**Background**

A start-up runs courses in 3D printing and wants its first machines on its users' desks this season. It needs a small desktop filament printer of the moving-bed kind. Users carry it between rooms, look after it themselves and send back ideas, so details will change from batch to batch. It is a cheap product, and cost matters in every choice.

**Goals**

- Build room 100 x 100 x 110 mm (width, depth, height).
- The bed carries a solid print of 1.4 kg. Both horizontal axes travel at 150 mm/s.
- Prints 1.75 mm filament, now and then a soft one, with the nozzle at up to 260 °C and the bed at up to 80 °C.
- Notices when the filament has run out.
- Measures the bed's height by itself over the whole build area.
- The nozzle keeps its height when the power goes off.
- Nozzle and heater come out for cleaning with hand tools, while the head stays on its slide.
- Settings can be read and changed from the front.

**Constraints**

- About 20 machines a year. Any worn or altered part must be replaceable singly.
- Desk space 400 mm wide, 480 mm deep and 480 mm high, with all moving parts and cables but without the supply lead.
- At most 7.5 kg without the supply.
- Runs from the users' separate 12 V, 200 W supply, which has the mains switch and connects to screw terminals.
- Takes jobs from a computer by a USB-B cable. The spool stands beside the machine.
- Indoor use at 15 to 30 °C.

## Design

### What the loads come to

A solid block of 100 x 100 x 110 mm in PLA weighs 1.1 l x 1.24 kg/l = 1.4 kg. With bed and carriage I allow 2 kg moving in Y. I allow 1 kg for the head in X and 2 kg for the whole gantry in Z.

At 3 m/s² the bed needs 2 x 3 = 6 N plus friction. A motor held to a peak of 1.4 A gives 0.24 N m. On a 20-tooth pulley of 6.37 mm pitch radius that is 38 N holding, and I count on half, 19 N, when running. Each belt run is set to about 30 N, so the slack run keeps at least 30 - 19 = 11 N when running, and an idler carries 60 N at rest.

### Where the motors and the box go

| Choice | Taken | Alternative | Why the alternative loses |
|---|---|---|---|
| Z drive | Two motors under the top bar, belts 2:1 to hanging screws | A motor beside the rail, under each screw | A 42.3 mm motor must clear the rail's outer face at x = 95, so each screw moves out 19 mm. The X rods' free span grows from 167 to 205 mm and their sag by (205/167)³ = 1.8 |
| Filament drive | On the head | On the frame, with a long tube | Soft filament buckles and stretches in the tube. The head's extra mass is affordable: 19 N moves 1 kg at up to 19 m/s² |
| Electronics | Behind the uprights | Flat under the base | On 10 mm feet, the 111 mm deep box would lift the lead screws' tops from 370 to 474 mm, with 6 mm left for the hoses above, and the machine must be turned over to reach the boards |
| Frame | Slotted aluminium profile | Steel tube with 2 mm walls | The same four members weigh 2.1 kg, over a quarter of the mass limit, and every bracket needs its own drilled hole |

The cost of the Z choice is two belts and four pulleys. In return one motor turn lifts the gantry 1 mm, and its weight hangs in tension on the screws.

### Keeping the slides free and straight

All guide rods are 8 mm hardened shaft. The bed runs on three ball bushes, two on the left rod and one on the right, one fewer to keep in line than with four. The right rod carries half the load at one point. Over its free 220 mm it sags 10 x 220³ / (48 x 210,000 x 201) = 0.05 mm at most, taken as simply supported. Under the head's weight alone, without its overhang, an X rod with 5 N over 167 mm sags 0.01 mm.

The bushes on the bed and the head lie in split seats whose halves stand 0.6 mm apart, so the screws clamp the bush and not the print. Each Z screw hangs in a 608 bearing at the top. The lower 608 only steadies it.

### Force on each axis

| Axis | Needs | Has |
|---|---|---|
| Y | 6 N plus friction | 19 N running, 38 N holding |
| X | 1 x 3 = 3 N plus friction | 19 N running, 38 N holding |
| Z | 20 N at most, if one screw bore the whole gantry | 66 N running, 133 N at stall per screw |
| Filament | Depends on the material | 0.12 / 0.0039 = 31 N running |

The Z screws are Tr8 x 2. A Z motor holds 0.085 N m. Through 2:1, and with an overall efficiency taken as 25 %, a screw gives 2 x 0.085 x 2π x 0.25 / 0.002 = 133 N. The screws' slope is 2 / (π x 7) = 0.09, below the 0.15 friction I assume for brass on steel, so the gantry should stay up without current.

There is no Z end switch: the levelling probe homes that axis. If it fails, the screws press the nozzle on the bed with 2 x 133 = 266 N. The heat break's thinnest ring is 3.0 mm², so it sees 88 MPa, or about half as much again if friction is as low as 0.15. That is why the Z drivers are set to a peak of only 0.6 A. At that current a motor takes 0.6² x 2.4 = 0.9 W and stays an estimated 10 K above the room. That is 40 °C at most, which a printed top bar can bear, as PETG softens at about 80 °C. The heat break's steel yields at 215 MPa when cold but at only about 115 MPa at 260 °C, so Z must be homed and the bed measured with a cold, clean nozzle.

### A hot end that drops out

The hot end's grooved neck is gripped between the extruder body and a front cover. The cover's tongue reaches up behind the motor's face. Once its screws are out, cover and hot end move 2.2 mm forward and then down, while motor, body and slide stay put. The PTFE liner ends 14 mm above the heater block, out of the hottest zone. A roller switch above the drive gear feels the strand.

### Twenty sets a year without tooling

There are 54 different printed pieces. At 20 sets a year no mould would pay, and each change would need a new one. Printing needs only a new file.

| Pieces | Material | Process and what it asks |
|---|---|---|
| Rails, uprights | Aluminium 6063-T6 | Sawn profile, ends tapped M5, rails cross-drilled, anodised |
| Floor plates, joining plates, Y motor bracket | Steel S235 | Laser cut, powder coated; the bracket is bent |
| Bed plate, 3 mm | Aluminium 5052-H32 | Laser cut, countersunk |
| Guide rods | Hardened shaft steel | Cut and chamfered |
| Prints on the frame, the box and the controller; nut spacers | PETG | Filament printed; bearing and rod seats reamed |
| Other prints on the bed, the gantry and the head | ASA, as they work near the heaters | Filament printed; rod and pin seats reamed; layers laid along the main pull where the shape allows |
| Motor heat sinks | Aluminium 6063-T6 | Sawn finned profile |
| Controller board | FR4 | Circuit board |
| Idler spring | Spring steel | Coiled |

Some pieces printed on their tops have 45° roofs over their pockets. Most M3 threads in the prints are heat-set inserts. Motors, pulleys, belts, screws, bushes, bearings, hot end, fans, probe, processor board and drivers are bought standard units.

### Leads that bend

A 16.5 mm slit hose runs in a loop from the box lid to the head. Hoses of 10 mm serve the X motor, the bed and the controller. A rib in each seat stands in one groove of the hose and holds it. Closed seats have a notch that lets a finished plug through, and the hose is pulled over the lead afterwards. The supply wires pass under a clamp, so a tug does not reach the terminals in the box.

The heaters take 7.5 A and the rest 2.4 A, so the machine draws 9.9 x 12 = 119 W.

### Building and servicing it

1. Join rails, floor plates and uprights.
2. Fit the bed slide, end bars, Y belt and bed.
3. Fit the lower Z brackets and rods, then lower the finished gantry onto them.
4. Run in the screws, then fit the upper brackets and the top bar. Each endless Z belt goes on together with its two pulleys, and slotted motor holes tension it.
5. Fit the box with its side covers and lid, then the controller. Lay the leads, then close the cord clamp and the rear cover.

A knob at the front tensions the Y belt, and two screws at the right gantry end tension the X belt.

### Check against the brief

| Target | Verdict |
|---|---|
| 100 x 100 x 110 mm | Met: travel 105 x 100 x 110 mm |
| 1.4 kg on the bed, 150 mm/s | Force met, 19 N against 6 N plus friction; speed to be tested |
| 1.75 mm and soft filament | To be tested |
| 260 °C nozzle, 80 °C bed | To be tested |
| Notices run-out | Switch fitted; to be tested |
| Measures the whole bed | Missed: the probe sits 18.5 mm left of the nozzle and 30 mm ahead, and with its 8 mm face wholly over the sheet it reaches 83.5 x 68.5 mm, 57 % of the area. Before release a probe that feels the nozzle's own touch on the sheet must replace it, as the nozzle reaches the whole area, and has to be tested |
| Holds height without power | To be tested: the screw's slope should hold it, but the friction is assumed |
| Hot end out, head stays | Met; the filament, the blower and one fan screw come out first |
| Settings from the front | Met: display and dial at the front right, tilting through 40° |
| 400 x 480 x 480 mm | Met over the rigid parts: 317 mm wide, 421 to 425 deep as the belt stud is drawn out, 370 high. To be tested over the hoses: an estimated 350 wide with the head at the left, and about 410 high with the gantry half-way, more with it at the top |
| 7.5 kg | Met on estimate: 5.7 to 6.5 kg; to be weighed |
| 12 V, 200 W supply | Met: 119 W, four-pole terminal strip |
| USB-B | Met: socket in the box's floor |
| 15 to 30 °C room | To be tested at 30 °C |
| 20 a year, parts replaced singly | Met for the printed pieces, which need no tooling; missed where pieces are bonded or soldered, such as the bed's heater and the dial's encoder. Before release these must be screwed, clamped or plugged in instead, save the magnet foil, which must lie stuck flat under the print sheet and needs a glue that lets it off whole; the heater's even contact and that glue have to be tested |
| Cheap product | Not costed: bought units, printing hours and assembly must be priced before release. Those hours and the delivery times must also show whether the first machines can be ready this season |

Weak spots that stay open:

- Only the controller keeps the two Z motors in step. If one loses steps, the gantry tilts. It needs a start routine that runs both lead nuts up against the upper Z covers to square it, and this has to be tested.
- The extruder cover grips the hot end's neck all the time, and warm ASA may relax. The grip has to be tested hot against the filament's push; if it slackens, a metal plate must hold the neck.
- The X and extruder motors can take 1.4² x 1.6 = 3.1 W each against printed ASA. Of these two, only the X motor has a heat sink. The extruder motor must get one too, unless its temperature, measured in a 30 °C room, proves low enough for the ASA.

The gravest is a hazard to the user: the machine has no stop button, and the supply's switch may be out of reach when the bed or the hot nozzle catches a hand. Before release a stop switch at the front must cut both 12 V feeds and reset the processor, which the USB cable keeps running, so that the job does not go on once the switch is released; that has to be tested, and so has freeing a hand from under the nozzle, as the Z screws should hold without current. None of the changes due before release is in the model yet: it still has the offset probe and the bonded and soldered pieces, and it lacks the stop switch.

design.py (build123d, millimetres) builds the pieces and their assembly, and ends with product, the parts list, where each made piece names the folder of its shop programs. Its other words: bodies: what moves as one, the first standing still; joins: how the copies of a body hold; joints: a tree, each at 0 in the pose drawn; stops: copies that meet at the end of a range; couples: gears, screws, belts and cables; followers: pushed along until they touch; springs: their two ends; cables: drawn only; order: each copy with the way it comes from, and how far; show: about six seconds of the product at work; carries: the load of its use; yearly: how many are made in a year; spec: the ratings, loads, sizes and flows of such a product; drives: what moves each axis; tools: tool points with their payload. Part 1 of 5:

FILE: design.py
"""A small moving-bed filament printer with a 100 x 100 x 110 build room."""
import functools
import math

from build123d import *


# ---------------------------------------------------------------- sizes
# Screw holes and fits
M3, M4, M5 = 3.4, 4.5, 5.5                      # clearance
M3_COARSE = 3.6                                 # ISO 273 coarse, in the box's covers, whose screws stand far apart
M3_HEAD, M5_HEAD = 6.2, 9.4                     # counterbores
PIN_PRESS, ROD_PRESS = 0.03, 0.05               # seats are reamed so much under their pin or rod
PILOT_D = 2.4                                   # for a 2.9 thread-forming screw
INSERT_D, INSERT_DEEP = 4, 5.5                  # M3 heat-set insert
FOOT_INSERT_D, FOOT_INSERT_DEEP = 5, 7          # M4 heat-set insert

# Frame: profiles of the 20 grid, slot 6
GRID, SLOT_W, SLOT_LIP, CORE_D, TAP_DEEP = 20, 6.2, 1.8, 4.2, 16
SLOT_NUT_SPAN = (-4, 8)                         # along the slot, from its screw
FRAME_X = 85                                    # middle of rails and uprights
INNER_X, OUTER_X = FRAME_X - GRID / 2, FRAME_X + GRID / 2
RAIL_L, RAIL_H, RAIL_Z, REAR_Y = 250, 40, 20, 30
FRONT_Y, RAIL_TOP = REAR_Y - RAIL_L, RAIL_Z + RAIL_H
RAIL_MID = RAIL_Z + RAIL_H / 2
UPRIGHT_L, UPRIGHT_W = 250, 60
TOP_Z = RAIL_TOP + UPRIGHT_L
UPRIGHT_BOLTS = (0, -20)                        # y of the bolts from below
BAR_T, BAR_SEAT = 10, 5
PLATE_T, PLATE_L, PLATE_HOLE = 3, 80, 5.5
PLATE_Z = RAIL_Z - PLATE_T
PLATE_ROWS = (10, 30, 50, 70)                   # from the end bar
RAIL_ROWS = (15, 30, 50, 70)                    # under the rails
JOIN_T = 2
JOIN_OUTLINE = [(-15, 40), (20, 40), (20, 124), (-24, 124), (-24, 84)]
JOIN_HOLES = [(14, 50), (-7, 50), (0, 105)]
FOOT_D, FOOT_H, FOOT_SEAT = 20, 10, 2.8
LEG_Y, LEG_W, LEG_L, LEG_H, LEG_FOOT, LEG_SEAT = FRONT_Y + RAIL_ROWS[0], 33, 30, 34, 19, 4
HOLDER_X, HOLDER_FOOT, HOLDER_W = (-55, 65), 45, 12     # rear foot holders
CLIP_Y, CLIP_OUT, CLIP_W, CLIP_T = -171, 7, 11, 5
HOSE_D, HOSE_ROOT, HOSE_BORE, HOSE_PITCH, HOSE_RIB = 10, 8.2, 7.4, 3.2, 0.7
HEAD_HOSE_D, HEAD_HOSE_ROOT, HEAD_HOSE_BORE, HEAD_HOSE_PITCH = 16.5, 14.4, 13, 2.6
PLUG_WAY = (3.2, 6.2)                           # width and reach of the notch by which a lead's 10 x 2.6 plug passes a closed hose seat

# Bought units
MOTOR_S, MOTOR_P, MOTOR_PILOT, MOTOR_SHAFT, SHAFT_L = 42.3, 31, 22, 5, 24       # NEMA 17
MOTOR_L, Z_MOTOR_L, FRONT_CAP, REAR_CAP, MOTOR_CORNER = 40, 34, 8, 9, 4.5
SINK_S, SINK_H, SINK_BASE, SINK_FINS, SINK_FIN = 40, 11, 3, 11, 1.3
ROD_D, BUSH_D, BUSH_L = 8, 15, 24               # LM8UU
PINCH = 0.6                                     # the gap across which screws draw a split seat tight
BELT_PITCH, BELT_W, BELT_BACK, BELT_LAND, BELT_TOOTH = 2, 6, 0.38, 0.25, 0.7    # GT2
SMALL_TEETH, LARGE_TEETH, PULLEY_L, PULLEY_HUB_L, PULLEY_MID = 20, 40, 16, 7, 11.5
PULLEY_R = SMALL_TEETH * BELT_PITCH / (2 * math.pi)
IDLER_D, IDLER_W, IDLER_BORE, IDLER_PLAY, SET_SCREW_L = 18, 9, 5, 0.4, 5
BEARING_D, BEARING_W = 22, 7                    # 608
NUT_FLANGE, NUT_T, NUT_BARREL, NUT_PCD = 22, 3.5, 10.2, 16                      # Tr8 flange nut
SUPPORT_H, SUPPORT_T, SUPPORT_HOLES, SUPPORT_BASE = 20, 14, 32, 6               # SK8

# Y axis
Y_MID, Y_RODS, Y_ROD_L, SUPPORT_IN = 5, 68, 248, 8
Y_Z = RAIL_Z + SUPPORT_H
Y_RANGE = (-59, 41)
Y_BELT_X, Y_MOTOR_Y, Y_IDLER_Y, Y_MOTOR_X = 2, 70, -194, 17.5
Y_SPACER_T, Y_BOLT_X, Y_BOLT_Z = 3, (26, 53), 50
BRACKET_T, BRACKET_R, BRACKET_HALF, BRACKET_BASE_W, BRACKET_BASE_H = 2, 2, 21.5, 38, 46
BRACKET_BACK = Y_MOTOR_Y - (REAR_Y + BAR_T + Y_SPACER_T)
BRACKET_FRONT, GUSSET_X, GUSSET_H = 23, (-20, 2), (20, 11)
GUSSET_HOLES, GUSSET_HOLE_D = [(-15.5, 13.5), (-8, 10)], 3
FORK_W, FORK_H, FORK_BACK, FORK_SEAT, FORK_FRONT = 21, 17, 7, 16, 22
KNOB_D, KNOB_L, KNOB_NECK, KNOB_LOBES = 29, 24, 15, 12
BED_Y, BED_W, BED_L, BED_T, BED_Z = -85, 110, 115, 3, 65
BED_SCREWS = [(x, y) for x in (-45, 45) for y in (-47, 47)]
SURFACE_W, SURFACE_L, SURFACE_T = 102, 105, 0.5
FOIL_T, HEATER_S, HEATER_T, CORK_T = 0.8, 80, 1.5, 3
CARRIAGE_Z, CARRIAGE_T, CARRIAGE_W, CARRIAGE_L = 50, 5, 104, 108
Y_BUSHES = [(-Y_RODS / 2, -44), (-Y_RODS / 2, 44), (Y_RODS / 2, 0)]
CRADLE_S, CLIP_SCREWS, CLIP_SEAT = 30, 11.3, 6
BELT_HOLDER_SCREWS = [(-11, -7), (-11, 7)]
SWITCH_TONGUE, HOSE_TONGUE, TONGUE_T, TONGUE_SEAT = [(-44, -36), (-44, -25)], [(-44, 36), (-44, 25)], 5, 3
Y_SWITCH, Y_SWITCH_PITCH, Y_SWITCH_T = (-65.5, -67.6), 9.5, 6.4
BED_HOSE, BED_HOSE_Y, BED_HOSE_TOP = (-65, 56, 9.4), (48, 64), 17.5       # the rib that holds the hose, from the carriage's top
BED_HOSE_TILT, SADDLE_D, SADDLE_DEEP = 12, 18, 3                # it rises from there, and passes over a saddle in the rear bar

# Z axis
SCREW_X, SCREW_Y, SCREW_L, SCREW_LEAD, THREAD_DEEP = 97, -50, 300, 2, 1
Z_ROD, Z_ROD_L = (16.5, -1), 245                # from the screw, outward
Z_ROD_END_PLAY, Z_ROD_WAY_D = 1, 8.4            # the rod is pressed into mount and cover, and is free in the rest of its way
Z_RANGE = (-73, 37)
Z_MOTOR_X, Z_MOTOR_Y, Z_BELT_TEETH = 53.5, 7, 102
Z_MOTOR_SHIFT = 3.5                             # slots under the washers set the belts
PULLEY_SPACER_L, COLLAR_D, COLLAR_L = 8, 14, 8  # pulley and collar grip the upper bearing between two spacers
Z_SOCKET_D = 14                                 # round the rod's upper end
Z_BELT_Z = TOP_Z + BEARING_W + PULLEY_SPACER_L + PULLEY_L - PULLEY_MID
UPPER_OUTLINE = [(-22, 40), (-22, -1), (-5, -17), (13, -17), (25, -4), (25, 18), (0, 40)]
UPPER_BOLT, UPPER_COVER_SCREW, UPPER_COVER_T = (FRAME_X - SCREW_X, -GRID - SCREW_Y), (-9, 14), 10
UNDER_COVER_SCREW = (9, -12)                    # from below
LOWER_H, LOWER_FRONT, LOWER_FLANGE, LOWER_SIDE_Y = 10, -15, 5, 2
LOWER_OUTLINE = [(-22, 20), (-22, LOWER_FRONT), (14, LOWER_FRONT), (24, -5), (24, 13), (17, 20)]
MOUNT_SCREWS, MOUNT_T = [(-5, 15.5), (11, 14.5)], 8.2
TOP_WIRE_SLOT, TOP_SPARE_HOLES = (9, 25.5), (17.3, 14.6)

# X axis; the gantry ends have their origin on the screw, midway between the X rods
X_Y, X_Z, X_RODS, X_ROD_L = -66.5, 191.5, 45, 226
X_RANGE = (-35.5, 69.5)
END_ROD_Y = X_Y - SCREW_Y
END_IN, END_OUT, END_FRONT, END_BACK, END_LOW, END_TOP = -13.5, 25.5, -26, -7, -31.5, 32.5
BOSS_D, BOSS_H, NUT_SPACER_T, LOCK_SEAT = 25, 16, 2, 10
NUT_SCREWS = [(s * NUT_PCD / 2 * math.sqrt(0.5),) * 2 for s in (1, -1)]
NUT_Z = X_Z + END_TOP + NUT_SPACER_T
X_MOTOR_X, X_IDLER_X = 44.5, -0.5
TENSIONER_W, TENSIONER_H, TENSIONER_SCREWS, TENSIONER_NUT, TENSIONER_SEAT = 14, 22, 6, 14.4, 22.5
TENSIONER_X, TENSIONER_WAIST, TENSIONER_TAIL_W = (-6.5, 17), (9, 11), 12.6      # its tail is narrower, to keep off the Z bushes' bore
X_SWITCH_Z, X_WIRE_X = -11.4, 21
BUSH_KEEPER, WING_LOW = (21, -10), -22.5        # a washer keeps the lower bush in
X_HOSE, X_HOSE_TURN, X_HOSE_SCREWS, X_HOSE_T = (57, -10.5, END_LOW), 30, [(40, -21), (53, -21)], 3
MINI_L, MINI_H, MINI_T, MINI_PLUNGER, MINI_OFFSET = 12.8, 6.5, 5.8, 0.9, 1.5    # subminiature switch

# Head; its origin is on the filament, level with the drive gear
HEAD_X, HEAD_Y, HEAD_Z = -9.5, -94, X_Z + X_RODS / 2
FILAMENT_D, GEAR_X, GEAR_D, ROLLER_D, ROLLER_W = 1.75, -4.8, 9, 13, 5
ROLLER_X = (FILAMENT_D + ROLLER_D) / 2
ROLLER_SHUT, EAR_FACE, IDLER_STOP = (ROLLER_X - 0.6, 0.15), 2, 9.7      # the body keeps off the idler while its roller presses into the strand; with no strand the tail stops it
E_FACE, BODY_BACK, BODY_X, BODY_Z, COVER_FRONT = -12.5, 18, (-26, 16.5), (-53, 18), -18
SPLIT_Y, CARRIAGE_BACK, X_CARRIAGE_W, X_CARRIAGE_Z, CROWN_Z = X_Y - HEAD_Y, 38, 56, (-56, 12), 16
X_BUSHES = [(GEAR_X - 14, 0), (GEAR_X + 14, 0), (GEAR_X, -X_RODS)]
BODY_SCREWS = [(GEAR_X + x, -X_RODS / 2 + z) for z in (11.2, -11.2) for x in (-7.8, 7.8)]
CROWN_SCREWS, CROWN_NUT_Y, CROWN_SEAT = [(GEAR_X - 14.3, 12), (GEAR_X + 14.3, 12)], 23.3, 34.8
E_SCREWS = [(GEAR_X + x * MOTOR_P / 2, z * MOTOR_P / 2) for x in (-1, 1) for z in (-1, 1)]
E_SEAT, IDLER_BACK = 14, 11.5
COVER_SCREWS, COVER_SHIFT = [(-12.5, -24.6), (12.5, -24.6)], 2.2       # under the motor; cover and hot end come out so far to the front, and then down
COVER_TONGUE, NECK_D, NECK_Z, COLLAR_BORE = (-15, 7.9), 12, (-19.2, -13.8), 16.2     # the tongue grips the V6's groove, between the motor's lower screws
COVER_PINCH = 0.3                               # its screws spring the cover so far, and then it lies on the body
PIVOT = E_SCREWS[3]
TENSION, SPRING_X, IDLER_TAIL_X = (9, -7.5), (-29, -19), 11     # y and z of the tension screw; the spring's ends
TENSION_SLOT, TENSION_RISE, SPRING_POCKET = 5.2, 0.4, 8         # the screw's head rises as the idler closes, and takes the spring with it
SPRING_D, SPRING_WIRE, SPRING_FREE = 5.5, 0.8, 13
HOT_TOP, NOZZLE_Z, BLOCK_Z = -10, -71.6, (-66.6, -55.1)         # V6 hot end
BLOCK_W, BLOCK_Y, HEATER_AT, THERMISTOR_AT = 16, (-8, 12), (7, -62), (-5, -62)
SENSOR_SCREW, SENSOR_TOP = (-12, -4.5), 24
FILAMENT_WAY_D, NIP_H, FUNNEL_D = 2.2, 9, 3.4   # the strand is free only at the gear, and a funnel takes it in again
LINER_D, LINER_BORE, LINER_Z, SOCK_T = 4, 2, (-41, -6), 1       # the hot end's PTFE tube and silicone sock
SENSOR_AT, SENSOR_ROOM, SPOUT_D, SPOUT_Z = (7.5, 16.2), 6.8, 5, 13.4    # y and z of the switch's face, the floor under its roller, and the cover's spout above it
LEVER_HINGE, LEVER_L, LEVER_W, LEVER_RISE, LEVER_ROLLER = (-3.9, 0.3), 10.8, 3.2, 3.4, 4.8     # roller lever of the subminiature switch
LEVER_FREE, LEVER_HELD, LEVER_STOP = 12.5, 2.8, 2       # degrees; it switches at 5, and the strand holds the roller 0.2 to 0.4 mm past that point
FAN_AT, FAN_S, FAN_P, FAN_T, FAN_MOUNT_T = (-5, -42), 40, 32, 10, 6
PROBE_AT, PROBE_SHELF, PROBE_SCREW_Z, FOOT_T = (-18.5, -30), (-56, -50), -38, 4
PROBE_GAP = 1.2                                 # above the nozzle's tip; it senses the steel sheet at 2
BLOWER_AT, BLOWER_TILT, BLOWER_D, BLOWER_T = (14.5, -44, -36), 135, 48, 15
BLOWER_EARS, BLOWER_OUTLET, BLOWER_MOUTH = [(-19.5, 20), (23.5, -18)], (-24, -4), -27     # 5015 blower: holes 43 x 38 apart
BLOWER_FOOT_SCREW, BLOWER_PLATE_T, BLOWER_WALL = (12.5, -37), 6, 1.2
DUCT_WALL, DUCT_TAB_T, DUCT_SPIGOT_L = 1.2, 2, 5
HEAD_HOSE, HOSE_BLOCK, HOSE_SCREWS, HOSE_BLOCK_TOP, HOSE_FOOT_T, HOSE_CLAMP_T = (-3, 50), 24, 16, 22, 5, 8
TIE_X, TIE_W, TIE_LOW = 19, 2.6, -10
SPINE_W, SPINE_TIE_Z, BUNDLE_D = 8, -42, 9.6    # the leads are tied to a spine behind the carriage
HOOK_IN, HOOK_ROOM, HOOK_WALL = 14, 3, 1.6      # the leads pass under the carriage in two hooks

# Electronics box; its origin is the middle of its front face
BOX_Z, BOX_W, BOX_H, BOX_D, BOX_WALL, BOX_FRONT = 273, 150, 94, 69, 2.5, 3
BOX_BOLTS = [(x, z) for x in (-FRAME_X, FRAME_X) for z in (-33, 17)]
SPIGOT_D, SPIGOT_H, SPIGOT_SEAT = 6, 1.2, 1.4
SPIGOT_SEAT_D = 6.6                             # its play takes up the scatter of two prints over the box's diagonal
SIDE_Y, SIDE_H, SIDE_DEEP, SIDE_SEAT, EXTENSION_W = (7, BOX_D), 86, 18, 3, 20
SIDE_SCREWS = [(15, 35), (15, -35), (56, 0)]
SIDE_VENTS, SIDE_VENT_Y, SIDE_VENT_PITCH, SIDE_HOSES = 5, 24, 8.3, [(18, 8), (29, -8)]
FLOOR_HOSES = [(-54, 30), (40, 50), (54, 30)]                   # bed, Y motor, controller
FLOOR_RIB_Z, USB_AT, USB_SCREWS = 1.2 - BOX_H / 2, (-15, 57), 29
REAR_SCREWS, REAR_SEAT, REAR_DEEP = [(x, z) for x in (-68, 68) for z in (-34, 34)], 6, 111
REAR_SLOTS, REAR_SLOT_PITCH, REAR_SLOT_Y, REAR_SLOT_W = 7, 10, (80, 91), 3.6
BOX_FAN_S, BOX_FAN_P, BOX_FAN_T, BOX_FAN_Y = 60, 50, 15, 86
BOX_FAN_HANGERS = [(k * REAR_SLOT_PITCH, REAR_SLOT_Y[1]) for k in (-3, -1, 1, 3)]
LID_W, LID_Y, LID_H, LID_WALL, LID_SEAT = 145, (1.5, 52), 18, 2.2, 6
LID_SCREWS = [(-52.5, 9), (52.5, 9), (-65.5, 44.5), (65.5, 44.5)]
LID_VENTS = [(59.5, 6.3, 15.5), (35.8, 6.3, 15.5), (15.5, 6.3, 9), (47.8, 12.5, 15.5), (24, 12.5, 15.5)]    # x, z, length
LID_HOSE, LID_CLAMP, LID_CLAMP_SCREWS, LID_NOTCH = (-47.8, 28.5), 28, 19, (13.4, 8.5)
CORD_D, CORD_PITCH, CORD_SQUEEZE = 2.6, 2.8, 0.5                # the four supply wires lie side by side under their clamp
CORD_AT, CORD_SADDLE, CORD_SCREW_PITCH, CORD_CLAMP_W, CORD_CLAMP_T = (-63.5, 11.5), 25, 19, 8, 8
STACK_AT, STACK_BOSS = (5, -4), 5                               # processor board and shield
BOARD_L, BOARD_W, PCB_T, SHIELD_Z, DRIVER_Z = 101.6, 53.3, 1.6, 12.6, 22.7
BOARD_HOLES, BOARD_PEGS = [(36.8, 24.1), (-45.7, 24.1), (-15.2, 19), (-15.2, -8.9)], [(35.6, -24.1), (-39.4, -24.1)]     # Arduino Mega; no screw head fits in its header row
DRIVERS = [(-32, 14), (-10, 14), (12, 14), (-21, -12), (1, -12)]

# Hand controller; its origin is on its hinge's axis, in the middle of its width
PAD_AT, PAD_TILT, PAD_RANGE = (135, -208, 72), 30, (-25, 15)
PAD_W, PAD_Y, PAD_LOW, PAD_SEAM, PAD_DECK, PAD_TOP, PAD_STEP, PAD_WALL = 36, (-25, 56), -12, 2, 12, 18, 21, 2
PAD_SIDE_SCREWS, PAD_LUG_X = [(-17, 5.5), (39, 5.5)], 11.5
PAD_SCREWS = [(x, y) for x in (-7.5, 7.5) for y in (-17, 16)]
PAD_BOARD_W, PAD_BOARD_Y = 22, (-22, 53)
DIAL_Y, DIAL_D, OLED_Y = -3, 30, 38
DIAL_SCREW_Z, DIAL_NUT_Y = 5.5, 3.8             # set screw on the shaft's flat
OLED_PINS_Y, PAD_PLUG_Y, BEEPER_Y = 49.5, 37, 26
PAD_HOSE_Z, PAD_RIB_Y, PAD_CLAMP_SCREWS = -5, 66, [(-9, 63), (9, 63)]
PAD_CLAMP = [(-14, PAD_Y[1]), (14, PAD_Y[1]), (14, 67), (8, 73), (-8, 73), (-14, 67)]
ARM_SCREWS, ARM_T, ARM_GAP, ARM_SEAT = [(-16, -6), (47, -6)], 8, 2, 6.2
LUG_W, KNUCKLE_R, HINGE_BOLT_Y, HINGE_NUT_X = 13, 11, -186, -31
DOG_R, DOG_W, DOG_H, DOG_ARC = 7, 4.5, 3.5, 40  # two dogs in curved slots end the tilt
STRIP_AT, STRIP_TURN, STRIP_PITCH, SLEEVE_L = (-208, -262, 0), -32, 10, 30

# Ways of the hoses that lie still
POWER_WAY = [(-108.8, 59, 265), (-110.4, 59, 265), (-112, 59, 265), (-113.5, 59, 265), (-120, 54, 264), (-121, 42, 256), (-119, 29, 234), (-110, 10, 180), (-107, -2, 110),
             (-109, -14, 66), (-112, -36, 48), (-111, -70, 46), (-105, -115, 49), (-102, -160, 50), (-102, -171, 50), (-103, -182, 50), (-120, -199, 47), (-145, -214, 39), (-166, -229, 29)]
Y_MOTOR_WAY = [(40, 80, 230.4), (40, 80, 227), (40, 80, 224), (40, 80, 220), (41, 80, 212), (56, 79, 194), (92, 72, 166), (107, 62, 125), (96, 59, 94), (72, 61, 88), (52, 68, 82)]
Z_MOTOR_WAYS = [[(3, 16, 298), (1, 14, 285), (-9, 10, 277), (-21, 8, 277)], [(14, 24, 302), (15, 23, 292), (18, 19, 284), (23, 14, 281)]]

# Ways of the hoses that bend with an axis, from each end's seat as far as that end keeps its shape
HEAD_HOSE_WAYS = [(-53.5, 51, 368), (-64.5, 41, 385), (-77, 32.5, 394.5), (-90, 23.5, 399.5), (-109, 6.5, 401)], [(-19.5, -56, 262), (-37, -80, 275), (-70, -108, 277), (-96, -114, 277), (-130, -103, 284)]
X_HOSE_WAYS = [(-124, 47, 276), (-134, 44, 252), (-138, 44, 228), (-142, 48, 203)], [(-166, -41, 152), (-171, -18, 137), (-171, -1, 118)]
X_HOSE_LOOP = [((-156, 74, 125), (-0.2, 0, -1)), ((-166, 38, 90), (-0.15, -1, 0))]      # points and headings of the slack that the gantry takes up on its way down
BED_HOSE_WAYS = [(-55, 63, 205), (-61, 80, 165)], [(-62, 11, 73.5), (-65, 38, 82), (-67, 62, 95)]
PAD_HOSE_WAYS = [(58, 59, 206), (92, 50, 174), (118, 25, 157)], [(134, -110, 122), (136, -70, 136)]

# ---------------------------------------------------------------- features
ADD, CUT, KEEP = Mode.ADD, Mode.SUBTRACT, Mode.INTERSECT
X, Y, Z = Vector(1, 0, 0), Vector(0, 1, 0), Vector(0, 0, 1)
AXES = {"x": (Plane.YZ, X), "y": (Plane.XZ, Y), "z": (Plane.XY, Z)}
ORIGIN, WORLD = [(0, 0)], Location()


def about(middle, size):
    return middle - size / 2, middle + size / 2


def square(pitch, middle=(0, 0)):
    return [(u, v) for u in about(middle[0], pitch) for v in about(middle[1], pitch)]


def mirrored(half):
    """A whole outline from its half at positive u."""
    return [*half, *((-u, v) for u, v in reversed(half))]


def octagon(u, v, corner):
    (a, b), (c, d) = u, v
    return [(a + corner, c), (b - corner, c), (b, c + corner), (b, d - corner), (b - corner, d), (a + corner, d), (a, d - corner), (a, c + corner)]


def sweep_along(axis, sketch, span, mode):
    """Extrudes a sketch over a span of the axis; the sketch's u and v are the other two axes in their order."""
    plane, way = AXES[axis]
    extrude(Pos(way * min(span)) * (plane * sketch), amount=max(span) - min(span), dir=way, mode=mode)


def prism(axis, outline, span, mode=ADD):
    with BuildSketch() as sketch:
        Polygon(*outline, align=None)
    sweep_along(axis, sketch.sketch, span, mode)


def block(x, y, z, mode=ADD):
    prism("z", [(x[0], y[0]), (x[1], y[0]), (x[1], y[1]), (x[0], y[1])], z, mode)


def rounds(axis, points, d, span, mode=ADD):
    with BuildSketch() as sketch:
        with Locations(*points):
            Circle(d / 2)
    sweep_along(axis, sketch.sketch, span, mode)


def holes(axis, points, d, span):
    rounds(axis, points, d, span, CUT)


def hexagons(axis, points, across, span, mode=CUT, turn=0):
    with BuildSketch() as sketch:
        with Locations(*points):
            RegularPolygon(across / 2, 6, major_radius=False, rotation=turn)
    sweep_along(axis, sketch.sketch, span, mode)


def slots(axis, points, length, width, span, turn=0):
    with BuildSketch() as sketch:
        with Locations(*points):
            SlotOverall(length, width, rotation=turn)
    sweep_along(axis, sketch.sketch, span, CUT)


def turned(profile, at=Location(), mode=ADD):
    """Revolves (radius, z) points about the z axis of a place."""
    with BuildSketch(Plane.XZ) as sketch:
        Polygon(*profile, align=None)
    add(at * Solid.revolve(sketch.sketch.face(), 360, Axis.Z), mode=mode)


def lofted(axis, sections, mode=ADD):
    """A ruled body through (outline, place on the axis) sections."""
    plane, way = AXES[axis]
    loft([Face(Wire.make_polygon([plane.from_local_coords(p) + way * at for p in outline])) for outline, at in sections], ruled=True, mode=mode)


def lead_in(point, way, d, size=0.5):
    """The chamfer at the mouth of a bore; way points out of it."""
    turned([(0, 0), (d / 2 + size, 0), (d / 2 - size, -2 * size), (0, -2 * size)], aim(point, way), CUT)


def fork_slot(width, floor, mouth, flare=0.6):
    """The outline of a slot along v, with a lead-in at its mouth."""
    return mirrored([(width / 2, floor), (width / 2, mouth - 2 * flare), (width / 2 + flare, mouth)])


def gable(axis, middle, width, high, span):
    """A 45 degree roof on a pocket's side toward -z, for pieces that are printed on their tops."""
    u, v = middle
    prism(axis, [(u - width / 2, v), (u - width / 2 + high, v - high), (u + width / 2 - high, v - high), (u + width / 2, v)], span, CUT)


def hose_seat(at, span, d=HOSE_D):
    """The bore for a corrugated hose along the z axis of a place; a rib at its origin stands in one of the hose's grooves."""
    r, foot = d / 2 + 0.2, HOSE_RIB + 0.1
    turned([(0, span[0]), (r, span[0]), (r, -foot), (r - HOSE_RIB, -0.1), (r - HOSE_RIB, 0.1), (r, foot), (r, span[1]), (0, span[1])], at, CUT)


def closed_hose_seat(at, span):
    """Its notch lets a finished lead through; the slit hose is pulled over the lead afterwards."""
    hose_seat(at, span)
    with Locations(at * Pos(PLUG_WAY[1] / 2, 0, sum(span) / 2)):
        Box(PLUG_WAY[1], PLUG_WAY[0], span[1] - span[0], mode=CUT)


def aim(point, way, across=None):
    """The place at a point whose z axis points that way, and whose x axis points across."""
    return Location(Plane(origin=point, z_dir=way, x_dir=across or (Y if abs(Vector(way).X) > 0.9 else X)))


def seats(place, way, points, level):
    """Places for fasteners whose heads look that way, at points on a level across it."""
    k = [abs(c) for c in way].index(1)
    return [place * aim((*p[:k], level, *p[k:]), way) for p in points]


def left_hand(piece):
    with BuildPart() as other:
        add(piece)
        mirror(about=Plane.YZ, mode=Mode.REPLACE)
    return other.part


def belt_grip(axis, middle, length, pitch_line, span, first_rib):
    """A slot with ribs that stand between the teeth of a belt's upper run."""
    floor, crest = pitch_line - BELT_LAND - BELT_TOOTH - 0.1, pitch_line - BELT_LAND - 0.1
    start, end = about(middle, length)
    ribs = [first_rib + k * BELT_PITCH for k in range(-20, 20) if start + 0.7 < first_rib + k * BELT_PITCH < end - 0.7]
    teeth = [p for u in ribs for p in ((u - 0.6, floor), (u - 0.28, crest), (u + 0.28, crest), (u + 0.6, floor))]
    prism(axis, [(start, floor), *teeth, (end, floor), (end, pitch_line + BELT_BACK + 0.15), (start, pitch_line + BELT_BACK + 0.15)], span, CUT)


# ---------------------------------------------------------------- frame
def profile_outlines(cells):
    """Outline, inner voids and core holes of a slot-6 profile with its cells in a row along v."""
    half, middles = GRID / 2, [(k - (cells - 1) / 2) * GRID for k in range(cells)]
    flank = [(SLOT_W / 2, half), (SLOT_W / 2, half - SLOT_LIP), (5.5, half - SLOT_LIP), (5.5, 6.5), (2.9, 3.9)]
    slot = [*((-a, b) for a, b in flank), *reversed(flank)]
    side = [(half, middles[0] - half + 0.8), *((b, m + a) for m in middles for a, b in slot), (half, middles[-1] + half - 0.8)]
    end = [(half - 0.8, middles[-1] + half), *((-a, middles[-1] + b) for a, b in slot), (0.8 - half, middles[-1] + half)]
    void = [(2.9, -6.1), (6.3, -2.7), (8.2, -2.7), (8.2, 2.7), (6.3, 2.7), (2.9, 6.1)]
    outline = side + end
    return [*outline, *((-u, -v) for u, v in outline)], [[(u, v + m + half) for u, v in mirrored(void)] for m in middles[:-1]], [(0, m) for m in middles]


def profile(axis, cells, length):
    outline, voids, cores = profile_outlines(cells)
    prism(axis, outline, (0, length))
    for void in voids:
        prism(axis, void, (0, length), CUT)
    holes(axis, cores, CORE_D, (0, length))
    for span in ((0, TAP_DEEP), (length - TAP_DEEP, length)):
        holes(axis, cores, 5, span)             # tapped M5


def make_rail():
    with BuildPart() as rail:
        profile("y", 2, RAIL_L)
        holes("z", [(0, y - FRONT_Y) for y in UPRIGHT_BOLTS], M5, about(0, RAIL_H))
    return rail.part


def make_upright():
    with BuildPart() as upright:
        profile("z", 3, UPRIGHT_L)
    return upright.part


SUPPORT_X = [Y_MID + s * (Y_RODS + SUPPORT_HOLES) / 2 for s in (-1, 1)]
PLATE_HOLES = [*((x, y) for x in (-FRAME_X, FRAME_X) for y in RAIL_ROWS), (-65, PLATE_ROWS[0]), (73, PLATE_ROWS[0]),
               *((x, y) for y in PLATE_ROWS[1::2] for x in range(-75, 66, GRID)), *((x, PLATE_ROWS[2]) for x in range(-65, 76, GRID))]


def make_floor_plate():
    with BuildPart() as plate:
        block(about(0, 2 * OUTER_X), (0, PLATE_L), (0, PLATE_T))
        fillet(plate.edges().filter_by(Axis.Z), 2)
        holes("z", PLATE_HOLES, PLATE_HOLE, (0, PLATE_T))
        holes("z", [(x, SUPPORT_IN) for x in SUPPORT_X], M4, (0, PLATE_T))
    return plate.part


def make_joining_plate():
    with BuildPart() as plate:
        prism("z", JOIN_OUTLINE, (0, JOIN_T))
        fillet(plate.edges().filter_by(Axis.Z), 2)
        holes("z", JOIN_HOLES, M5, (0, JOIN_T))
    return plate.part


BAR_SCREWS = [(x, z) for x in (-FRAME_X, FRAME_X) for z in about(0, GRID)]


def end_bar(out):
    """A bar across the rails' ends; out is the sign of y on its outer face."""
    prism("z", mirrored([(OUTER_X, 0), (OUTER_X, out * (BAR_T - 2)), (OUTER_X - 2, out * BAR_T)]), about(0, RAIL_H))
    holes("y", BAR_SCREWS, M5, (0, out * BAR_T))
    holes("y", BAR_SCREWS, M5_HEAD, (out * BAR_SEAT, out * BAR_T))


def make_front_bar():
    with BuildPart() as bar:
        end_bar(-1)
        holes("y", [(Y_BELT_X, 0)], M5, (-BAR_T, 0))
    return bar.part


def make_rear_bar():
    with BuildPart() as bar:
        end_bar(1)
        slots("y", [(Y_BELT_X, 0)], 22, 10, (0, BAR_T), 90)                    # the belt passes here
        r = SADDLE_D / 2
        turned([(0, 0), (r + 2, 0), (r, 3), (r, BAR_T - 3), (r + 2, BAR_T), (0, BAR_T)], aim((Y_MID + BED_HOSE[0], 0, RAIL_H / 2 + r - SADDLE_DEEP), Y), CUT)
        holes("y", [(x, Y_BOLT_Z - RAIL_MID) for x in Y_BOLT_X], M4, (0, BAR_T))
    return bar.part


TOP_BOLTS = [(x, y) for x in (-FRAME_X, FRAME_X) for y in (0, GRID)]
Z_MOTORS = [(-Z_MOTOR_X, Z_MOTOR_Y), (Z_MOTOR_X, Z_MOTOR_Y)]
Z_MOTOR_SCREWS = [p for motor in Z_MOTORS for p in square(MOTOR_P, motor)]


def make_top_bar():
    with BuildPart() as bar:
        prism("z", mirrored([(21.5, 1.5), (36, -14), (71, -14), (INNER_X - 0.5, -GRID / 2), (OUTER_X, -GRID / 2), (OUTER_X, REAR_Y)]), (0, BAR_T))
        fillet(bar.edges().filter_by(Axis.Z).group_by(Axis.Y)[-1], 2)
        holes("z", Z_MOTORS, MOTOR_PILOT, (0, BAR_T))
        slots("z", Z_MOTORS, MOTOR_PILOT + 0.4 + Z_MOTOR_SHIFT, MOTOR_PILOT + 0.4, (0, 2.4), 90)
        for x, y in Z_MOTORS:
            lead_in((x, y, 0), -Z, MOTOR_PILOT + 0.4)
        slots("z", Z_MOTOR_SCREWS, M3 + Z_MOTOR_SHIFT, M3, (0, BAR_T), 90)
        holes("z", TOP_BOLTS, M5, (0, BAR_T))
        holes("z", mirrored([TOP_SPARE_HOLES]), M3, (0, BAR_T))
        slots("z", [(0, TOP_WIRE_SLOT[1] + 5)], TOP_WIRE_SLOT[0] + 10, TOP_WIRE_SLOT[0], (0, BAR_T), 90)
    return bar.part


def make_leg():
    key, flange = RAIL_Z + GRID / 2 - FOOT_H, PLATE_Z - FOOT_H
    with BuildPart() as leg:
        prism("y", [(0, 0), (LEG_L, 0), (LEG_L, 8), (7, LEG_H - 4), (3, LEG_H - 4), (3, LEG_H), (0, LEG_H)], about(0, LEG_W))
        prism("z", [(0, -LEG_W / 2), (15, -LEG_W / 2), (LEG_L, -7), (LEG_L, 7), (15, LEG_W / 2), (0, LEG_W / 2)], (0, LEG_H), KEEP)
        prism("y", [(0, key - 2.9), (-1.5, key - 1.4), (-1.5, key + 2.9), (0, key + 2.9)], about(0, 24))      # key in the rail's slot
        block((-GRID, 0), about(0, 24), (0, flange))                           # flange under the floor plate
        holes("z", [(-GRID / 2, 0)], M5, (0, flange))
        holes("z", [(-GRID / 2, 0)], M5_HEAD + 0.6, (0, flange - LEG_SEAT))
        holes("z", [(LEG_FOOT, 0)], FOOT_INSERT_D, (0, FOOT_INSERT_DEEP))
    return leg.part


def make_foot_holder():
    high = PLATE_Z - FOOT_H
    with BuildPart() as holder:
        prism("z", octagon(about(0, HOLDER_W), (-8, HOLDER_FOOT + 10), 3), (0, high))
        block(about(0, HOLDER_W), (REAR_Y + 0.5, REAR_Y + BAR_T - 0.5), (high, high + PLATE_T))     # bears under the rear bar
        holes("z", ORIGIN, M5, (0, high))
        holes("z", [(0, HOLDER_FOOT)], FOOT_INSERT_D, (0, high))
    return holder.part


def make_hose_clip():
    with BuildPart() as clip:
        block((-CLIP_T, 0), about(0, CLIP_W), (-7, GRID))
        prism("y", octagon((-2 * CLIP_OUT - 0.5, 0), about(GRID, 15), 2.5), about(0, CLIP_W))
        holes("y", [(-CLIP_OUT, GRID)], HOSE_D + 0.2, about(0, CLIP_W))
        holes("x", ORIGIN, M5, (-CLIP_T, 0))
    return clip.part


# ---------------------------------------------------------------- Y axis
def guide_rod(length):
    with BuildPart() as rod:
        rounds("z", ORIGIN, ROD_D, (0, length))
        chamfer(rod.edges().filter_by(GeomType.CIRCLE), 0.5)
    return rod.part


def make_x_rod():
    return guide_rod(X_ROD_L)


def make_y_rod():
    return guide_rod(Y_ROD_L)


def make_z_rod():
    return guide_rod(Z_ROD_L)


BRACKET_BOLTS = [(Y_BOLT_Z - Y_Z, x - Y_MOTOR_X + BRACKET_T) for x in Y_BOLT_X]


def make_y_motor_bracket():
    """The motor's face lies on z = BRACKET_T; the base and two gussets are bent up round it."""
    outer, start = BRACKET_R + BRACKET_T, BRACKET_R + BRACKET_T - BRACKET_BACK
    with BuildPart() as bracket:
        for axis, edge, way, span in (("y", start, -1, about(0, BRACKET_BASE_W)), ("x", -BRACKET_HALF, -1, GUSSET_X), ("x", BRACKET_HALF, 1, GUSSET_X)):
            with BuildSketch() as bend:
                with Locations((edge, outer)):
                    Circle(outer)
                    Circle(BRACKET_R, mode=CUT)
                with Locations((edge + way * outer / 2, outer / 2)):
                    Rectangle(outer, outer, mode=KEEP)
            sweep_along(axis, bend.sketch, span, ADD)
        block((start, BRACKET_FRONT), about(0, 2 * BRACKET_HALF), (0, BRACKET_T))
        block((-BRACKET_BACK, BRACKET_T - BRACKET_BACK), about(0, BRACKET_BASE_W), (outer, BRACKET_BASE_H))
        for s in (-1, 1):
            prism("y", [(GUSSET_X[0], outer), (GUSSET_X[1], outer), (GUSSET_X[1], GUSSET_H[1]), (GUSSET_X[0], GUSSET_H[0])], (s * (BRACKET_HALF + BRACKET_R), s * (BRACKET_HALF + outer)))
        holes("y", GUSSET_HOLES, GUSSET_HOLE_D, about(0, 2 * (BRACKET_HALF + outer)))
        holes("z", ORIGIN, MOTOR_PILOT + 0.3, (0, BRACKET_T))
        holes("z", square(MOTOR_P), M3, (0, BRACKET_T))
        holes("x", BRACKET_BOLTS, M4, (-BRACKET_BACK, BRACKET_T - BRACKET_BACK))
    return bracket.part


def make_y_motor_spacer():
    top = RAIL_TOP - Y_BOLT_Z
    with BuildPart() as spacer:
        prism("x", [(0, -28), (Y_SPACER_T, -28), (Y_SPACER_T, top + 4), (2 - BAR_T, top + 4), (-BAR_T, top + 2), (-BAR_T, top), (0, top)], (Y_MOTOR_X, Y_MOTOR_X + 44))
        holes("y", [(x, 0) for x in Y_BOLT_X], M4, (0, Y_SPACER_T))
    return spacer.part


def sink_outline():
    pitch = (SINK_S - SINK_FIN) / (SINK_FINS - 1)
    fins = [SINK_S / 2 - k * pitch for k in range(SINK_FINS)]
    comb = [p for u in fins for p in ((u, SINK_BASE), (u, SINK_H), (u - SINK_FIN, SINK_H), (u - SINK_FIN, SINK_BASE))]
    return [(-SINK_S / 2, 0), (SINK_S / 2, 0), *comb[1:-1]]


def make_motor_heat_sink():
    with BuildPart() as sink:
        prism("z", sink_outline(), about(0, SINK_S))
    return sink.part


def make_y_fork():
    with BuildPart() as fork:
        prism("z", mirrored([(FORK_W / 2 - 3, -FORK_FRONT), (FORK_W / 2, 3 - FORK_FRONT), (FORK_W / 2, FORK_BACK - 1), (FORK_W / 2 - 1, FORK_BACK)]), about(0, FORK_H))
        prism("z", fork_slot(IDLER_W + IDLER_PLAY, -IDLER_D / 2 - 1.5, FORK_BACK), about(0, FORK_H), CUT)
        holes("x", ORIGIN, 5.2, about(0, FORK_W))
        lead_in((-FORK_W / 2, 0, 0), -X, 5.2, 0.3)
        holes("y", ORIGIN, 5.2, (-FORK_FRONT, 0))
        hexagons("y", ORIGIN, 8.3, (-FORK_SEAT, 0), turn=30)                   # holds the stud's head
    return fork.part


def make_belt_knob():
    with BuildPart() as knob:
        turned([(0, 0), (KNOB_NECK / 2, 0), (KNOB_NECK / 2, 8), (KNOB_D / 2, 15), (KNOB_D / 2, KNOB_L - 3), (KNOB_D / 2 - 3, KNOB_L), (0, KNOB_L)])
        holes("z", [p.position for p in PolarLocations(KNOB_D / 2 + 0.5, KNOB_LOBES)], 4, (8, KNOB_L))
        holes("z", ORIGIN, M5, (0, KNOB_L))
        hexagons("z", ORIGIN, 8.2, (KNOB_L - 3, KNOB_L))
    return knob.part


def bush_seat(axis, point, middle):
    """Half of a split seat. The halves stand a gap apart, so that their screws clamp the ball bush, between two lips."""
    holes(axis, [point], BUSH_D, about(middle, BUSH_L + 0.2))


Y_DROP = Y_Z - CARRIAGE_Z
CRADLE_SCREWS = [(x + s * CLIP_SCREWS, y) for x, y in Y_BUSHES for s in (-1, 1)]


def make_bed_carriage():
    with BuildPart() as carriage:
        prism("z", octagon(about(0, CARRIAGE_W), about(0, CARRIAGE_L), 3), (0, CARRIAGE_T))
        for y in (-33, 33):
            prism("z", octagon(about(0, 32), about(y, 28), 5), (0, CARRIAGE_T), CUT)
        for x, y in Y_BUSHES:
            block(about(x, CRADLE_S), about(y, CRADLE_S), (Y_DROP, CARRIAGE_T))
            holes("y", [(x, Y_DROP)], ROD_D + 2, about(y, CRADLE_S))
            bush_seat("y", (x, Y_DROP), y)
        holes("z", CRADLE_SCREWS, INSERT_D, (Y_DROP, Y_DROP + INSERT_DEEP))
        holes("z", BED_SCREWS, INSERT_D, (-3, CARRIAGE_T))
        holes("z", SWITCH_TONGUE + HOSE_TONGUE, INSERT_D, (CARRIAGE_T - INSERT_DEEP - 0.5, CARRIAGE_T))
        holes("z", BELT_HOLDER_SCREWS, M3, (0, CARRIAGE_T))
    return carriage.part


def make_bush_clip():
    screws = mirrored([(CLIP_SCREWS, 0)])
    with BuildPart() as clip:
        prism("y", mirrored([(CRADLE_S / 2, -PINCH), (CRADLE_S / 2, -CLIP_SEAT - 1), (CRADLE_S / 2 - 3, -10)]), about(0, CRADLE_S))
        holes("y", ORIGIN, ROD_D + 2, about(0, CRADLE_S))
        bush_seat("y", (0, 0), 0)
        holes("z", screws, M3, (-10, 0))
        slots("z", mirrored([(CLIP_SCREWS + 3, 0)]), M3_HEAD + 6, M3_HEAD, (-10, -CLIP_SEAT))
    return clip.part


def make_y_belt_holder():
    belt = about(Y_BELT_X - Y_MID, BELT_W + 0.6)
    with BuildPart() as holder:
        block((-15, belt[1]), about(0, 24), (-8.5, 0))
        belt_grip("x", 0, 24, Y_DROP + PULLEY_R, belt, (Y_MOTOR_Y - BED_Y + 1) % BELT_PITCH)
        holes("z", BELT_HOLDER_SCREWS, INSERT_D, (-INSERT_DEEP - 0.5, 0))
    return holder.part


Y_SWITCH_SCREWS = [(x, Y_SWITCH[1]) for x in about(Y_SWITCH[0], Y_SWITCH_PITCH)]


def tongue_screws(points):
    holes("z", points, M3, (0, TONGUE_T))
    holes("z", points, M3_HEAD, (TONGUE_SEAT, TONGUE_T))


def make_y_switch_holder():
    with BuildPart() as holder:
        prism("z", [(-75.5, -74), (-55.5, -74), (-55.5, -42), (-38, -42), (-38, -19), (-55, -19), (-75.5, -46)], (0, TONGUE_T))
        prism("z", [(-64, -31), (-64, -53), (-57.5, -61), (-55.5, -61), (-55.5, -31)], (TONGUE_T, TONGUE_T + 3))    # rib
        tongue_screws(SWITCH_TONGUE)
        holes("z", Y_SWITCH_SCREWS, 2.3, (0, TONGUE_T))
    return holder.part


BED_HOSE_SEAT = aim(BED_HOSE, Y.rotate(Axis.X, BED_HOSE_TILT), X)


def make_bed_hose_holder():
    (left, right), top = about(BED_HOSE[0], 15), BED_HOSE_TOP
    with BuildPart() as holder:
        block((right, -38), (19, 42), (0, TONGUE_T))
        block((right, -49.5), (30, BED_HOSE_Y[1]), (0, 8))
        prism("y", [(left, 0), (right, 0), (right, top - 2), (right - 2, top), (left + 2, top), (left, top - 2)], BED_HOSE_Y)
        closed_hose_seat(BED_HOSE_SEAT, about(0, 22))
        tongue_screws(HOSE_TONGUE)
    return holder.part


BED_SINK = 6.8


def make_bed_plate():
    with BuildPart() as plate:
        block(about(0, BED_W), about(0, BED_L), (0, BED_T))
        fillet(plate.edges().filter_by(Axis.Z), 1.5)
        with Locations(*[(x, y, BED_T) for x, y in BED_SCREWS]):
            CounterSinkHole(M3 / 2, BED_SINK / 2, counter_sink_angle=90)
    return plate.part


# ---------------------------------------------------------------- Z axis: right-hand pieces, with their origin on the screw
def make_upper_z_bracket_right():
    top = [(-19, 40), (-19, 0.3), (-3.8, -14), (11.7, -14), (22, -2.8), (22, 16.6), (-4, 40)]
    with BuildPart() as bracket:
        lofted("z", [(UPPER_OUTLINE, 0), (UPPER_OUTLINE, BAR_T - 3), (top, BAR_T)])
        holes("z", ORIGIN, BEARING_D, (0, BEARING_W))                          # 608 seat, shut by the cover
        lead_in((0, 0, 0), -Z, BEARING_D)
        holes("z", [UNDER_COVER_SCREW], INSERT_D, (0, INSERT_DEEP))
        holes("z", ORIGIN, BEARING_D - 4, (0, BAR_T))
        holes("z", [UPPER_BOLT], M5, (0, BAR_T))
        holes("z", [UPPER_BOLT], M5_HEAD, (BAR_SEAT, BAR_T))
        holes("z", [UPPER_COVER_SCREW], M3, (0, BAR_T))
        holes("z", [UPPER_COVER_SCREW], M3_HEAD, (3, BAR_T))
    return bracket.part


def make_upper_z_cover_right():
    socket = NUT_Z + NUT_T + Z_RANGE[1] - TOP_Z
    with BuildPart() as cover:
        prism("z", UPPER_OUTLINE, (-UPPER_COVER_T, 0))
        block((-30, 30), (-UPRIGHT_W / 2 - SCREW_Y, 50), (-UPPER_COVER_T, 0), CUT)     # butts against the upright
        rounds("z", [Z_ROD], Z_SOCKET_D, (socket, 0))                          # the nut ends its rise against this
        holes("z", ORIGIN, BEARING_D - 4, (-UPPER_COVER_T, 0))
        holes("z", [UNDER_COVER_SCREW], M3, (-UPPER_COVER_T, 0))
        holes("z", [Z_ROD], ROD_D - ROD_PRESS, (socket, 0))
        holes("z", [Z_ROD], Z_ROD_WAY_D, (socket, -UPPER_COVER_T))
        lead_in((*Z_ROD, socket), -Z, Z_ROD_WAY_D)
        lead_in((*Z_ROD, -UPPER_COVER_T), -Z, ROD_D - ROD_PRESS, (Z_ROD_WAY_D - ROD_D + ROD_PRESS) / 2)
        holes("z", [UPPER_COVER_SCREW], INSERT_D, (-INSERT_DEEP - 0.5, 0))
    return cover.part


LOWER_FACE = OUTER_X - SCREW_X
Z_ROD_Z = TOP_Z - Z_ROD_END_PLAY - Z_ROD_L

def make_lower_z_bracket_right():
    with BuildPart() as bracket:
        prism("z", LOWER_OUTLINE, (0, LOWER_H))
        block((LOWER_FACE, LOWER_FACE + LOWER_FLANGE), (LOWER_FRONT, 20), (-GRID + 2, 0))
        holes("y", [(FRAME_X - SCREW_X, LOWER_H / 2)], M5, (LOWER_FRONT, 20))
        gable("y", (FRAME_X - SCREW_X, LOWER_H / 2 - 1.9), 3.9, 1.2, (LOWER_FRONT, 20))
        holes("x", [(LOWER_SIDE_Y, -GRID / 2)], M5, (LOWER_FACE, LOWER_FACE + LOWER_FLANGE))
        holes("z", ORIGIN, BEARING_D - 5, (LOWER_H - 1, LOWER_H))              # clears the inner ring
        holes("z", [Z_ROD], Z_ROD_WAY_D, (Z_ROD_Z - RAIL_TOP, LOWER_H))
        holes("z", MOUNT_SCREWS, INSERT_D, (LOWER_H - INSERT_DEEP, LOWER_H))
    return bracket.part


def make_screw_mount_right():
    with BuildPart() as mount:
        prism("z", LOWER_OUTLINE, (0, MOUNT_T))
        holes("z", ORIGIN, BEARING_D, (0, BEARING_W))                          # 608 seat, shut by the bracket
        holes("z", ORIGIN, BEARING_D - 4, (0, MOUNT_T))
        holes("z", [Z_ROD], ROD_D - ROD_PRESS, (0, MOUNT_T))
        lead_in((0, 0, 0), -Z, BEARING_D, 0.3)
        lead_in((*Z_ROD, MOUNT_T), Z, ROD_D - ROD_PRESS)
        holes("z", MOUNT_SCREWS, M3, (0, MOUNT_T))
    return mount.part


def make_upper_z_bracket_left():
    return left_hand(make_upper_z_bracket_right())


def make_upper_z_cover_left():
    return left_hand(make_upper_z_cover_right())


def make_lower_z_bracket_left():
    return left_hand(make_lower_z_bracket_right())


def make_screw_mount_left():
    return left_hand(make_screw_mount_right())


# ---------------------------------------------------------------- gantry
X_ROD_HOLES = [(END_ROD_Y, z) for z in about(0, X_RODS)]
X_ROD_END = X_ROD_L / 2 - SCREW_X


def gantry_end():
    """What both ends share: the tower for two ball bushes, the boss for the nut, and the sockets for the rods."""
    prism("z", [(7, END_BACK), (END_OUT, END_BACK), (END_OUT, 5), (20.5, 10), (12, 10), (7, 5)], (END_LOW, END_TOP))
    rounds("z", ORIGIN, BOSS_D, (END_TOP - BOSS_H, END_TOP))
    holes("z", [Z_ROD], BUSH_D - 1, (END_LOW, END_TOP))
    for z, way in ((END_TOP, 1), (END_LOW, -1)):
        holes("z", [Z_ROD], BUSH_D, (z, z - way * BUSH_L))                     # LM8UU seat
        lead_in((*Z_ROD, z), Z * way, BUSH_D, 0.3)
        lead_in((*Z_ROD, z - way * BUSH_L), Z * way, BUSH_D - 1)
    holes("z", ORIGIN, NUT_BARREL + 0.3, (END_LOW, END_TOP))
    holes("z", NUT_SCREWS, 3.2, (END_TOP - BOSS_H, END_TOP))
    hexagons("z", NUT_SCREWS, 5.7, (END_LOW, END_TOP - LOCK_SEAT), turn=15)
    holes("z", [BUSH_KEEPER], PILOT_D, (END_LOW, END_LOW + 10))
    holes("x", X_ROD_HOLES, ROD_D - ROD_PRESS, (END_IN, X_ROD_END))
    for y, z in X_ROD_HOLES:
        lead_in((END_IN, y, z), -X, ROD_D - ROD_PRESS)
        gable("x", (y, z - 2.8), 5.5, 1.5, (END_IN, X_ROD_END))
    block(about(X_ROD_END - 1.5, 3), about(END_ROD_Y, 3), (X_RODS / 2, END_TOP), CUT)     # shows that the rod is home


def make_x_motor_end():
    screws = square(MOTOR_P, (X_MOTOR_X, 0))
    tip = X_MOTOR_X + MOTOR_S / 2
    with BuildPart() as end:
        prism("y", [(END_IN, END_LOW), (END_OUT + 2, END_LOW), (END_OUT + 10, WING_LOW), (tip, WING_LOW), (tip, END_TOP - 8), (tip - 8, END_TOP), (END_IN, END_TOP)], (END_FRONT, END_BACK))
        prism("z", [(END_OUT - 1, END_BACK - 1), (38, END_BACK), (END_OUT - 1, END_BACK + 2.5)], (20, END_TOP))
        gantry_end()
        holes("y", [(X_MOTOR_X, 0)], MOTOR_PILOT + 0.5, (END_FRONT, END_BACK))
        lead_in((X_MOTOR_X, END_FRONT, 0), -Y, MOTOR_PILOT + 0.5)
        gable("y", (X_MOTOR_X, -7.8), 16, 4.6, (END_FRONT, END_BACK))
        block((END_IN, X_MOTOR_X), about(END_ROD_Y, 8), about(0, 17), CUT)     # the belt's way
        holes("y", screws, M3, (END_FRONT, END_BACK))
        holes("y", screws, M3_HEAD, (END_FRONT + 12.5, END_BACK))
        across, (low, high) = about(END_ROD_Y, MINI_L + 0.3), about(X_SWITCH_Z, MINI_T + 0.2)
        block((END_IN, END_IN + MINI_H), across, (low, high), CUT)             # the end switch sits against a shoulder
        block((END_IN, END_IN + MINI_H + 5), across, (low, high - 1.4), CUT)
        gable("x", (END_ROD_Y, low), MINI_L + 0.3, 2.6, (END_IN, END_IN + MINI_H + 5))
        holes("z", X_HOSE_SCREWS, INSERT_D, (WING_LOW, WING_LOW + INSERT_DEEP))
        holes("x", [(END_ROD_Y, X_SWITCH_Z)], 3.6, (END_IN, X_WIRE_X))
        holes("z", [(X_WIRE_X, END_ROD_Y)], 6, (END_LOW, X_SWITCH_Z + 1.8))
    return left_hand(end.part)


X_HOSE_WAY = Y.rotate(Axis.Z, -X_HOSE_TURN)     # out of the eye, toward the box


def make_x_hose_holder():
    with BuildPart() as holder:
        prism("z", octagon((END_OUT + 10, X_MOTOR_X + MOTOR_S / 2), (END_FRONT, END_BACK), 2), (WING_LOW - X_HOSE_T, WING_LOW))
        with Locations(aim(X_HOSE, X_HOSE_WAY, Z)):
            Box(2 * (WING_LOW - END_LOW), 15, 8)
        closed_hose_seat(aim(X_HOSE, X_HOSE_WAY, Z), about(0, 8))
        holes("z", X_HOSE_SCREWS, M3, (WING_LOW - X_HOSE_T, WING_LOW))
    return left_hand(holder.part)


TENSIONER_HOLES = [(END_ROD_Y, z) for z in (-TENSIONER_SCREWS, TENSIONER_SCREWS)]


def tensioner_outline(start, end, play=0, travel=0):
    nose, tail = TENSIONER_W / 2 + play, TENSIONER_TAIL_W / 2 + play
    half = [(start, nose), (TENSIONER_WAIST[0] + travel, nose), (TENSIONER_WAIST[1] + travel, tail), (end, tail)]
    return [(x, END_ROD_Y + y) for x, y in (*half, *((x, -y) for x, y in reversed(half)))]


def make_x_idler_end():
    travel, pocket = 2.5, about(0, TENSIONER_H + 0.6)
    floor = TENSIONER_X[1] + travel
    with BuildPart() as end:
        prism("z", [(END_IN, END_FRONT), (END_OUT - 6, END_FRONT), (END_OUT, END_FRONT + 6), (END_OUT, END_BACK), (END_IN, END_BACK)], (END_LOW, END_TOP))
        gantry_end()
        prism("z", tensioner_outline(END_IN, floor, 0.2, travel), pocket, CUT)
        lofted("z", [(tensioner_outline(END_IN, floor, 0.2 - roof, travel), pocket[0] - roof) for roof in (0, 4.2)], CUT)      # a 45 degree roof
        block(about(NUT_SCREWS[1][0], 4), (END_ROD_Y, NUT_SCREWS[1][1]), pocket, CUT)         # opens into the lock nut's shaft
        holes("x", TENSIONER_HOLES, M3, (0, END_OUT))
        holes("x", TENSIONER_HOLES, M3_HEAD, (TENSIONER_SEAT, END_OUT))
    return end.part


def make_x_tensioner():
    nose, tail = TENSIONER_X
    with BuildPart() as fork:
        prism("y", octagon(TENSIONER_X, about(0, TENSIONER_H), 1.5), about(END_ROD_Y, TENSIONER_W))
        prism("z", tensioner_outline(nose, tail), about(0, TENSIONER_H), KEEP)
        prism("z", [(X_IDLER_X - v, END_ROD_Y + u) for u, v in fork_slot(IDLER_W + IDLER_PLAY, -IDLER_D / 2 - 0.8, X_IDLER_X - nose)], about(0, TENSIONER_H), CUT)
        holes("y", [(X_IDLER_X, 0)], IDLER_BORE - PIN_PRESS, about(END_ROD_Y, TENSIONER_W))
        lead_in((X_IDLER_X, END_ROD_Y - TENSIONER_W / 2, 0), -Y, IDLER_BORE - PIN_PRESS, 0.3)
        holes("x", TENSIONER_HOLES, M3, (0, tail))
        for s in (-1, 1):
            block((TENSIONER_NUT - 4.2, TENSIONER_NUT), about(END_ROD_Y, 5.7), (s * (TENSIONER_SCREWS - 3.3), s * TENSIONER_H / 2), CUT)
    return fork.part


def make_nut_spacer():
    with BuildPart() as spacer:
        rounds("z", ORIGIN, NUT_FLANGE + 1, (0, NUT_SPACER_T))
        holes("z", ORIGIN, NUT_BARREL + 0.3, (0, NUT_SPACER_T))
        holes("z", NUT_SCREWS, 3.2, (0, NUT_SPACER_T))
    return spacer.part
